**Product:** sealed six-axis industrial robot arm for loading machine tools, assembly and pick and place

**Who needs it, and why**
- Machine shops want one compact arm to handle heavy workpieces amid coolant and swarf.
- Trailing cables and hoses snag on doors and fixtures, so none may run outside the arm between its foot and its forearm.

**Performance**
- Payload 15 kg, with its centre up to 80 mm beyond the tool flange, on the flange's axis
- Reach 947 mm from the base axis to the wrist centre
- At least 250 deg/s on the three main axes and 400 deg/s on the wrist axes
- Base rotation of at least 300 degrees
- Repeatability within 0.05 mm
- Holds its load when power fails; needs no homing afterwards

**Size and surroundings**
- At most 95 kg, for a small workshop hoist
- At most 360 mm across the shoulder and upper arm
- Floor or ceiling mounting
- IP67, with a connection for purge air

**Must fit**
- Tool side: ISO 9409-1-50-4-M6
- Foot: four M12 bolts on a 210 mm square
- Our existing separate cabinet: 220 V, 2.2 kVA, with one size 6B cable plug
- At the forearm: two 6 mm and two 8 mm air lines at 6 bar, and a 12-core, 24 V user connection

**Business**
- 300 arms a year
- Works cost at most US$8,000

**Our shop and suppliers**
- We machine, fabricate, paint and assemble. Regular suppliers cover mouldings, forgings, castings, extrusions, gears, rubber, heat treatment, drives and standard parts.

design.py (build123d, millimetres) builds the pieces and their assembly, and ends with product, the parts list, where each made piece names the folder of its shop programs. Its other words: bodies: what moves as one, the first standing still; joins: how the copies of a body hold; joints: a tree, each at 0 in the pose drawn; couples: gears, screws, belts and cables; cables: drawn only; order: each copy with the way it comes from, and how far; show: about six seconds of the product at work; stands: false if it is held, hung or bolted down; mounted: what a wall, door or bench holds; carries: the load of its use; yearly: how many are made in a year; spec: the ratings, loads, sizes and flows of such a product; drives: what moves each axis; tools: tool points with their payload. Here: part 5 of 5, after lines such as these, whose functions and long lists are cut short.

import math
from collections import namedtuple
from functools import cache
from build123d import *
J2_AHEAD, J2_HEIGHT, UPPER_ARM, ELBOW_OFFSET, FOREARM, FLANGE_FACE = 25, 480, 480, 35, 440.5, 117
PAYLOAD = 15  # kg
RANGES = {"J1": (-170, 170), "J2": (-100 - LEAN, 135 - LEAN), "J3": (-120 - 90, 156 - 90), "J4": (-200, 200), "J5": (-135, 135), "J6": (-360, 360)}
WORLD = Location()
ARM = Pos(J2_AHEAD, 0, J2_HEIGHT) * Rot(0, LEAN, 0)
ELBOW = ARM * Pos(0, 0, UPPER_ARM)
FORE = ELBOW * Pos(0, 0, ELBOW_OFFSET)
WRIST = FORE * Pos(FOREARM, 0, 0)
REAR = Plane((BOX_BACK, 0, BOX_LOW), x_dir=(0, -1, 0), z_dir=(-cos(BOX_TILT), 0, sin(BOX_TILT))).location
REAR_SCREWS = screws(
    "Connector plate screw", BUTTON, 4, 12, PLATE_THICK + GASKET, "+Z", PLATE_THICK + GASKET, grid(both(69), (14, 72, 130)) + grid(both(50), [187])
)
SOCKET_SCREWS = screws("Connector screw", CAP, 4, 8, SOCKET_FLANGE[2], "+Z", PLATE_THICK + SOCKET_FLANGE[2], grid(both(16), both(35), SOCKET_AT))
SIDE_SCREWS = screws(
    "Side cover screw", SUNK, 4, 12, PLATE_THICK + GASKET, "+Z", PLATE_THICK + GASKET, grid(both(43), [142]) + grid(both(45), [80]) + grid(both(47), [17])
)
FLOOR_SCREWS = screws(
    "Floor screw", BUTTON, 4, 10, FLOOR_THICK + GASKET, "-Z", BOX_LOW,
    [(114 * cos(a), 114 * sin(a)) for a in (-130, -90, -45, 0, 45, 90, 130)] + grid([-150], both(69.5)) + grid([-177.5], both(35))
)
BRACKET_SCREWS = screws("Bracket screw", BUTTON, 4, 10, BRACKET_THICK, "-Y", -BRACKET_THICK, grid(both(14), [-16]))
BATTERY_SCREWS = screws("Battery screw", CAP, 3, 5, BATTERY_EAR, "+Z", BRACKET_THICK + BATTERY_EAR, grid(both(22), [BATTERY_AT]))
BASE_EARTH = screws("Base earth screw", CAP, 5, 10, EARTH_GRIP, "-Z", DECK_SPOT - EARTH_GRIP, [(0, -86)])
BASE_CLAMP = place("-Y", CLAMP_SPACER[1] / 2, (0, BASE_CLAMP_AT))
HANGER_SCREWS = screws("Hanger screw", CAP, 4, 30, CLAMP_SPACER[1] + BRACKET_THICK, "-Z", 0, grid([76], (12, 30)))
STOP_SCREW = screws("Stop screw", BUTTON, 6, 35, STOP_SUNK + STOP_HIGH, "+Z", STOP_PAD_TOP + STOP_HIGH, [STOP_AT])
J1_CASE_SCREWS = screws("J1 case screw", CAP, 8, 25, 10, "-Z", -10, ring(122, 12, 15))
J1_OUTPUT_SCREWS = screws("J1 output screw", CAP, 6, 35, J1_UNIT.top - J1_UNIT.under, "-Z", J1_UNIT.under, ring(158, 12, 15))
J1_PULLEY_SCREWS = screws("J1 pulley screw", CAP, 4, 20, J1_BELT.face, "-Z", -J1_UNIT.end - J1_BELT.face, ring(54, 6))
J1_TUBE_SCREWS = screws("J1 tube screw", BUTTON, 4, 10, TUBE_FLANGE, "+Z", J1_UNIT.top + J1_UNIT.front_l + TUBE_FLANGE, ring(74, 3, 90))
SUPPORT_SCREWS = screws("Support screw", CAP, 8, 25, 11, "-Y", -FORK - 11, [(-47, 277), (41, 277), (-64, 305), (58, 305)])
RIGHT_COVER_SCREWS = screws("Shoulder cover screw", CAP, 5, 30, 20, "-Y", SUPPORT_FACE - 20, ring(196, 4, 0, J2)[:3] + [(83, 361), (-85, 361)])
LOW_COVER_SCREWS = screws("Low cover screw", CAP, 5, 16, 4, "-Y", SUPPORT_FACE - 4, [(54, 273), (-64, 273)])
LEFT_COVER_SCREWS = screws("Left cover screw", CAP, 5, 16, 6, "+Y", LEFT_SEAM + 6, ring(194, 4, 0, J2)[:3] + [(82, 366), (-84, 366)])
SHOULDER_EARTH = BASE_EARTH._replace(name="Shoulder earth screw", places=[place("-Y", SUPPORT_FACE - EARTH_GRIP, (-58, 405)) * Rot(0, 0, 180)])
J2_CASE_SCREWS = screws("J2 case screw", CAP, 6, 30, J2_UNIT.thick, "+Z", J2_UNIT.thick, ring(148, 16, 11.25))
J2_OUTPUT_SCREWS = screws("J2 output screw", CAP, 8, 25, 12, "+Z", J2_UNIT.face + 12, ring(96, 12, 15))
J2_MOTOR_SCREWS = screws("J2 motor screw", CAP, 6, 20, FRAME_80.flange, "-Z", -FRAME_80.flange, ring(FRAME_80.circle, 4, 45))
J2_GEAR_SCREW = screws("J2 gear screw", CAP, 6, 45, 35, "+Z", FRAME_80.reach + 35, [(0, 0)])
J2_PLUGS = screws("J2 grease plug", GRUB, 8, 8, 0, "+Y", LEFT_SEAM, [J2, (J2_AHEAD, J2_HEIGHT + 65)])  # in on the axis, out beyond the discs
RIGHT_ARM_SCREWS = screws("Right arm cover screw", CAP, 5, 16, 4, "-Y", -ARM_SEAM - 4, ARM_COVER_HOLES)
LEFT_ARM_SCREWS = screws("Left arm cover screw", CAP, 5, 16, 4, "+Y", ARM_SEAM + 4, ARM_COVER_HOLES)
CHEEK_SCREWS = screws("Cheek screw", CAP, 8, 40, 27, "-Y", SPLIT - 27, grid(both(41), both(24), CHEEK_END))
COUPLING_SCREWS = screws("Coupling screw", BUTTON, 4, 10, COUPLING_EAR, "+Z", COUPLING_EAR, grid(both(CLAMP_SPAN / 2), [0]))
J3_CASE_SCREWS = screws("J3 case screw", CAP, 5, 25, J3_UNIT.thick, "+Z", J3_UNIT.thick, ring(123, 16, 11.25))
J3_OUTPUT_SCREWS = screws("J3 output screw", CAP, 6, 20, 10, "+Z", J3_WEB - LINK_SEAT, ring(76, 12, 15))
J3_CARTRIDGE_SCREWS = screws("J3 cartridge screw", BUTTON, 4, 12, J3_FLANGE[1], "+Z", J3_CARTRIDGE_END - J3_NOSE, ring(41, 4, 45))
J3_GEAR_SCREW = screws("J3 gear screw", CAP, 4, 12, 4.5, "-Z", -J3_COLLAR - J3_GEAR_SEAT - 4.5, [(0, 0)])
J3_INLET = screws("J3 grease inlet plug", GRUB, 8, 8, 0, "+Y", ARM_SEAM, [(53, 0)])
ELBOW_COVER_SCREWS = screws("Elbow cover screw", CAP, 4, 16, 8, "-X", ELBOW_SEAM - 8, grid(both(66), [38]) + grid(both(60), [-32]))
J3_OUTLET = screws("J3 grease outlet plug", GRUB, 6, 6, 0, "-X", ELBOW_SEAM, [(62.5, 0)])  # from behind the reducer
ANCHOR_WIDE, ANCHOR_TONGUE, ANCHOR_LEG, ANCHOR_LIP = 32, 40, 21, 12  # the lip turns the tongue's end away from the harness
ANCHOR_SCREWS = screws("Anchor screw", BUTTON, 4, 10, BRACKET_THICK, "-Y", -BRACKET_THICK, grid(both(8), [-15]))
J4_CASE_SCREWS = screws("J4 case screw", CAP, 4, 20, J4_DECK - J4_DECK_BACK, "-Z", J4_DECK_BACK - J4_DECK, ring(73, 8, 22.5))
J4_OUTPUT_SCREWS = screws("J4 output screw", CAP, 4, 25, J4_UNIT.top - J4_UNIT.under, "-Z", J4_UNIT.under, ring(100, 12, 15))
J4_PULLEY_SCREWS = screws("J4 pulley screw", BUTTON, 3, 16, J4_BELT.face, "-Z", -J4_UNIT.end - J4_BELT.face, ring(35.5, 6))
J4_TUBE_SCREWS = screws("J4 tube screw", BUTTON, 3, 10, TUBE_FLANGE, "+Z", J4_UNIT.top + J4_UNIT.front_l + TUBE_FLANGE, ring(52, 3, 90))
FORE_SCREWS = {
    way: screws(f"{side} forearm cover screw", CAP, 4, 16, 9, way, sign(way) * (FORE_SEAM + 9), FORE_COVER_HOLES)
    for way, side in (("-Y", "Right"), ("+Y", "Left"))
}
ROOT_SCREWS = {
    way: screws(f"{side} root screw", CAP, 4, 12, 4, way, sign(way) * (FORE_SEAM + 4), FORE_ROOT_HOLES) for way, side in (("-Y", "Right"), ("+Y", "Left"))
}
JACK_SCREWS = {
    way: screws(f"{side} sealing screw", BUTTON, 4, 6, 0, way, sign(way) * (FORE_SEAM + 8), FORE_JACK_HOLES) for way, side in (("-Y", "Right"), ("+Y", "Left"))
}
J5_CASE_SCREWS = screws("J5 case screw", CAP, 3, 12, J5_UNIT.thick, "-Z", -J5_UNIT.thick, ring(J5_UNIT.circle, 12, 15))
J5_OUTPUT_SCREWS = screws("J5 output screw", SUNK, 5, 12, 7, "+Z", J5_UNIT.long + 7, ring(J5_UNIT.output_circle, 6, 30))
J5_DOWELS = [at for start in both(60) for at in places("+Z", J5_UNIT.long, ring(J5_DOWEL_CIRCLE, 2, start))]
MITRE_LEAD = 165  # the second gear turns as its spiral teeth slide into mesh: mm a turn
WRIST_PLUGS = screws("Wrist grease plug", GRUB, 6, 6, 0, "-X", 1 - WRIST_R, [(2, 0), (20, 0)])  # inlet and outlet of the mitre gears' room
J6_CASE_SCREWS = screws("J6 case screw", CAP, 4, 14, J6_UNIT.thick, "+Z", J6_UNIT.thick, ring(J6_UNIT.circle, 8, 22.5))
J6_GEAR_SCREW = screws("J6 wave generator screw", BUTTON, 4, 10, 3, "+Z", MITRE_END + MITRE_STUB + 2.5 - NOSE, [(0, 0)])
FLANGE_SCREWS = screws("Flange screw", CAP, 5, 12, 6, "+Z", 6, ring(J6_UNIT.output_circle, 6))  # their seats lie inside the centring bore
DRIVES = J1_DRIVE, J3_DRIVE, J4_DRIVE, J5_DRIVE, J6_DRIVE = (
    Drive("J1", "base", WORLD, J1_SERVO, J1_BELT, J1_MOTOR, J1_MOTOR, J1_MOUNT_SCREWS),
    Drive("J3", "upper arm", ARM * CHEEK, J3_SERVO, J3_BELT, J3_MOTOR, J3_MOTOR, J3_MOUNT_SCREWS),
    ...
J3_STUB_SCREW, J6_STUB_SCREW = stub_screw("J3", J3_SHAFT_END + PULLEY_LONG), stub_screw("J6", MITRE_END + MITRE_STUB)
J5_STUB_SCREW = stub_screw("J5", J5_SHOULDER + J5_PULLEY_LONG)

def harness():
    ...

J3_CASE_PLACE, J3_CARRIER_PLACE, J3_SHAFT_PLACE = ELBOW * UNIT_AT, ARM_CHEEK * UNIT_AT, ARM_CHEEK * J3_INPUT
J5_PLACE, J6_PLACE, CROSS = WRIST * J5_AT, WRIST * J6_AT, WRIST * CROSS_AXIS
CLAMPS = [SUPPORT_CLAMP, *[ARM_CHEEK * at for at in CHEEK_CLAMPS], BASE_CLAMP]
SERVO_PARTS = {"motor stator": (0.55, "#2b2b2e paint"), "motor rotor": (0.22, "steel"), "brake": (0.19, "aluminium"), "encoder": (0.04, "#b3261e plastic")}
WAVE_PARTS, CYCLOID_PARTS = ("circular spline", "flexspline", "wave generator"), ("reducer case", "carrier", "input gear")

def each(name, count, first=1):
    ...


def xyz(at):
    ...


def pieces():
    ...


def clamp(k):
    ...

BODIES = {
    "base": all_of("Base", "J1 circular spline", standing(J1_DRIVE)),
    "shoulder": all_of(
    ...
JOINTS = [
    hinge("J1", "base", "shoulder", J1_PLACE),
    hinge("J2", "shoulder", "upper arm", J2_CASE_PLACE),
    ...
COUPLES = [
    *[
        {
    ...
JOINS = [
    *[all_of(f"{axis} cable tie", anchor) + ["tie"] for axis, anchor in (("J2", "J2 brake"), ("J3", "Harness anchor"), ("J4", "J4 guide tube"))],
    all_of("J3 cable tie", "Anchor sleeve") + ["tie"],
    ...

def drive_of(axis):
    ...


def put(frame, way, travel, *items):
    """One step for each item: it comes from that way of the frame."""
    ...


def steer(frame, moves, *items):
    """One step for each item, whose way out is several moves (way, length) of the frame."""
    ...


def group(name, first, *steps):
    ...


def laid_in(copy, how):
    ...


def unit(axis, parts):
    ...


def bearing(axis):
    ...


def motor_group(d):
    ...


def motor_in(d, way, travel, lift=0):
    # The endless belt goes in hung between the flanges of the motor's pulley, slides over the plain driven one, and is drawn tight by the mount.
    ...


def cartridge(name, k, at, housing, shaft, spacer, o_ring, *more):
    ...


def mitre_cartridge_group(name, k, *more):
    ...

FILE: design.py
def sealed_reducer(axis, parts, *more):
    return group(f"{axis} reducer", unit(axis, parts), laid_in(f"{axis} O-ring", "opened"), *more)


def clamp_in(k):
    wrap, bar, *rest = clamp(k)
    return laid_in(wrap, "wound") + put(CLAMPS[k], "+Z", 140 if CLAMPS[k] is BASE_CLAMP else 40, rest[:2], bar, rest[2:])


ORDER = [
    *mitre_cartridge_group("nose cartridge", 2),
    *mitre_cartridge_group("cross cartridge", 1, put(CROSS, "-Z", 60, bearing("J5"))),
    *cartridge(
        "J3 input", 0, J3_SHAFT_PLACE, "J3 cartridge", "J3 input shaft", "J3 spacer", "J3 input O-ring",
        put(J3_SHAFT_PLACE, "-Z", 30, "J3 input seal"),  # after the shaft and before the keys: its greased lip rides up the collar's taper
        put(J3_SHAFT_PLACE, "+X", 6, "Gear key", "Pulley key"),
        put(J3_SHAFT_PLACE, "+Z", 20, "J3 driven pulley", "End washer M4-1", J3_STUB_SCREW),  # the shaft's bare gear end stands on the anvil
        put(J3_SHAFT_PLACE, "-Z", 45, "J3 input gear", J3_GEAR_SCREW)),
    *group("J2 motor", unit("J2", SERVO_PARTS), put(ARM, "+Y", 50, "J2 motor O-ring", "J2 input gear", J2_GEAR_SCREW)),
    *[step for d in DRIVES for step in motor_group(d)],
    *group("wrist", "Wrist housing", put(WRIST, "-Y", 25, each("J5 dowel", len(J5_DOWELS))), put(WRIST, "-Y", 15, "J5 seal"), put(WRIST, "-X", 12, WRIST_PLUGS)),
    *sealed_reducer("J1", WAVE_PARTS, put(WORLD, "+Z", 110, "J1 guide tube", J1_TUBE_SCREWS)),
    *sealed_reducer("J2", CYCLOID_PARTS[:2], put(ARM, "+Y", 5, "J2 carrier O-ring", "Inner carrier O-ring-1")),
    *sealed_reducer("J3", CYCLOID_PARTS[:2], put(ARM, "+Y", 5, "J3 carrier O-ring", "Inner carrier O-ring-2")),
    *sealed_reducer("J4", WAVE_PARTS, put(FORE, "+X", 80, "J4 guide tube", J4_TUBE_SCREWS)),
    *sealed_reducer("J5", WAVE_PARTS),
    *group(
        "forearm", "Forearm", put(FORE, "+Z", 20, each("Air outlet 6", 2), each("Air outlet 8", 2)),
        steer(FORE, [("-Z", 40), ("+Y", 80)], *each("Air elbow 6", 2), *each("Air elbow 8", 2)),
        put(FORE, "+X", 30, "User connector"), put(FORE, "+X", 120, "@wrist"),
        put(FORE, "-Y", 45, "@J5 reducer", J5_CASE_SCREWS, "J5 driven pulley", "End washer M4-2", J5_STUB_SCREW),
        put(FORE, "+Y", 100, J5_OUTPUT_SCREWS),
        put(
            WRIST, "+X", 70, "@nose cartridge", each("Mitre screw", 6, 7), unit("J6", WAVE_PARTS),
            J6_CASE_SCREWS, J6_GEAR_SCREW, "J6 seal", "Tool flange", FLANGE_SCREWS
        ),
        put(FORE, "+Y", 100, "J5 cheek seal"), [step | {"lead": MITRE_LEAD, "at": xyz(CROSS)} for step in put(FORE, "+Y", 100, "@cross cartridge")],
        put(FORE, "+Y", 100, each("Mitre screw", 6), "J6 driven pulley", "End washer M4-5", J6_STUB_SCREW),
        motor_in(J5_DRIVE, "+Z", 120), motor_in(J6_DRIVE, "+Z", 120), put(FORE, "-X", 30, "@J4 reducer", J4_OUTPUT_SCREWS)),
    *group(
        "elbow", "Elbow housing", put(ELBOW, "+X", 80, "J4 seal", "@forearm"),
        put(ELBOW, "-X", 160, J4_CASE_SCREWS, "J4 driven pulley", J4_PULLEY_SCREWS), motor_in(J4_DRIVE, "-Z", 160, lift=5),
        put(ELBOW, "+Y", 40, "@J3 reducer", J3_CASE_SCREWS), put(ELBOW, "-Y", 20, "J3 cheek seal", bearing("J3")),
        put(ELBOW, "-X", 50, J3_OUTLET), steer(ELBOW, [("+Y", ANCHOR_LIP), ("-X", 60)], "Harness anchor"), put(ELBOW, "-X", 50, ANCHOR_SCREWS)),
    *group("cheek", "Arm cheek", put(ARM, "+Y", 10, "J3 seal track"), put(ARM, "-Y", 40, "J3 lead coupling", COUPLING_SCREWS)),
    *group("support", "Shoulder support", put(WORLD, "+Y", 10, "J2 seal track")),
    *group(
        "upper arm", "Upper arm", put(ARM, "+Y", 45, "@J2 reducer", J2_CASE_SCREWS),
        put(ARM, "-Y", 240, "@J2 motor", J2_MOTOR_SCREWS),
        put(ARM, "-Y", 25, "J2 cheek seal", bearing("J2"), "J3 seal", each("Dowel", 2, 3)),
        put(ARM, "-Y", 240, "@elbow"),
        put(ARM, "+Y", 90, J3_OUTPUT_SCREWS, J3_INLET, "@J3 input", J3_CARTRIDGE_SCREWS),
        motor_in(J3_DRIVE, "+Z", 180), put(ARM, "-Y", 50, "@cheek", CHEEK_SCREWS)),
    *group("shoulder", "Shoulder", put(WORLD, "-Z", 70, "J1 wear sleeve", "@J1 reducer", J1_OUTPUT_SCREWS), put(WORLD, "-Y", 20, "J2 seal", each("Dowel", 2))),
    *group("stop", "J1 stop", put(WORLD, "-Z", 30, "Stop buffer")),
    *group("hanger", "Harness hanger", put(WORLD, "+Y", 10, each("Clinch nut", 2))),
    *group("battery", "Battery bracket", put(WORLD, "+Z", 10, "Battery box", BATTERY_SCREWS)),
    *group(
        "connector plate", "Connector plate",
        put(REAR, "+Z", 20, "Main connector", SOCKET_SCREWS, "Purge inlet", each("Air inlet 6", 2), each("Air inlet 8", 2))
    ),
    {"put": ["Base-1"]},
    *put(WORLD, "+Z", 70, "J1 seal", "@stop", STOP_SCREW, "@shoulder"),
    *put(WORLD, "-Z", 200, J1_CASE_SCREWS, "Earth lug", "Earth washer", BASE_EARTH, "J1 driven pulley", J1_PULLEY_SCREWS),
    *motor_in(J1_DRIVE, "-Z", 200),
    *put(WORLD, "-Z", 200, each("Clamp spacer", 2, 2 * len(CLAMPS) + 1), "@hanger", HANGER_SCREWS),
    *put(WORLD, "-Y", 260, "@upper arm"),
    *put(WORLD, "+Y", 35, J2_OUTPUT_SCREWS, J2_PLUGS),
    *put(WORLD, "-Y", 70, "@support", SUPPORT_SCREWS, "Earth lug-2", "Earth washer-2", SHOULDER_EARTH, "@battery", BRACKET_SCREWS),
    # The harness is threaded here, through the open covers. The J3 motor went in with its two short leads on, and these now plug into the coupling
    *laid_in("Anchor sleeve", "wound"),
    *[step for axis in ("J2", "J3", "J4") for step in laid_in(f"{axis} cable tie", "tied")],
    *[step for k in range(len(CLAMPS)) for step in clamp_in(k)],
    *put(REAR, "+Z", 25, "Rear gasket", "@connector plate", REAR_SCREWS),
    *put(WORLD, "-Z", 20, "Floor gasket", "Floor plate", FLOOR_SCREWS),
    *put(
        WORLD, "-Y", 55, "Side gasket", "Side cover", SIDE_SCREWS, "Port plug", each("Relief valve", 2), "Right shoulder cover",
        RIGHT_COVER_SCREWS, LOW_COVER_SCREWS, "Right arm cover", RIGHT_ARM_SCREWS
    ),
    *put(WORLD, "+Y", 35, "Left shoulder cover", LEFT_COVER_SCREWS, "Left arm cover", LEFT_ARM_SCREWS),
    *put(ELBOW, "-X", 35, "Elbow cover", ELBOW_COVER_SCREWS),

    *[step for k, way in enumerate(FORE_SCREWS) for step in put(FORE, way, 35, f"Forearm cover-{k + 1}", FORE_SCREWS[way], ROOT_SCREWS[way], JACK_SCREWS[way])],
]

product = {
    "name": "Six-axis industrial robot arm, 15 kg, 947 mm",
    "yearly": 300,
    "pieces": pieces(),
    "bodies": BODIES,
    "joins": JOINS,
    "joints": JOINTS,
    "couples": COUPLES,
    "drives": [drive_of(axis) for axis in RANGES],
    "tools": [{"on": "Tool flange-1", "at": xyz(WRIST * Pos(FLANGE_FACE, 0, 0)), "payload_kg": PAYLOAD}],
    "carries": [{"on": ["Tool flange-1"], "newtons": round(9.81 * PAYLOAD)}],
    # Rails, all from the cabinet through the main connector, whose 55 contacts bear 10 A each:
    #   six drives, 220 V three-phase, in the orange lines. J1 4.8 A (9 A peak), J2 6.5 A (19 A) and J3 4 A (8 A) are on 1.5 mm2, with two
    #     contacts to each phase: 18 contacts. J4 and J5 2.8 A (5 A at most) and J6 1.5 A (5 A) are on 0.5 mm2: 9 contacts;
    #   brakes, 24 V 2.4 A in all from the cabinet's one brake relay: 2 contacts, spliced to a pair in each orange line;
    #   encoders, 5 V 0.9 A in all (2 contacts) and an RS-485 pair from each to its drive (12 contacts, in the rows farthest from the phases):
    #     the green lines, which also carry the battery's 3.6 V (red lead); their screens end on the connector's frame;
    #   user I/O, 24 V 1.5 A, five inputs and five outputs: 12 contacts, the grey line;
    #   protective earth, on the frame's PE contact: green-yellow leads to base and shoulder, and a core in each orange line to its motor's frame.
    # Fuses and breaker are in the cabinet, where the pendant's stop button cuts all six drives and the brake relay, on two channels.
    # The blue lines are the four air hoses; the purge inlet opens into the base, and the relief valves let that air out.
    "cables": harness(),
    "order": ORDER,
    "show": [
        {"move": {"J1": -60, "J2": 60, "J3": 5, "J5": 50}, "seconds": 1.2},
        {"move": {"J2": 78, "J3": 0, "J5": 37, "J6": 90}, "seconds": 0.7},
        {"move": {"J2": 40, "J3": -10, "J5": 85}, "seconds": 0.7},
        {"move": {"J1": 115, "J2": 55, "J3": -5, "J4": 90, "J5": -60, "J6": -270}, "seconds": 1.5},
        {"move": {"J2": 72, "J3": -25, "J4": 0, "J5": 68}, "seconds": 0.8},
        {"move": {"J1": 0, "J2": 0, "J3": 0, "J5": 0, "J6": 0}, "seconds": 1.4},
    ],
    "stands": False,
    "mounted": ["Base-1"],
    "spec": {"grams": 83500, "volts": 220, "watts": 2200, "ip": 67, "mates": [["Tool flange-1", "PCD 50"], ["Base-1", "holes 210"]]},
}
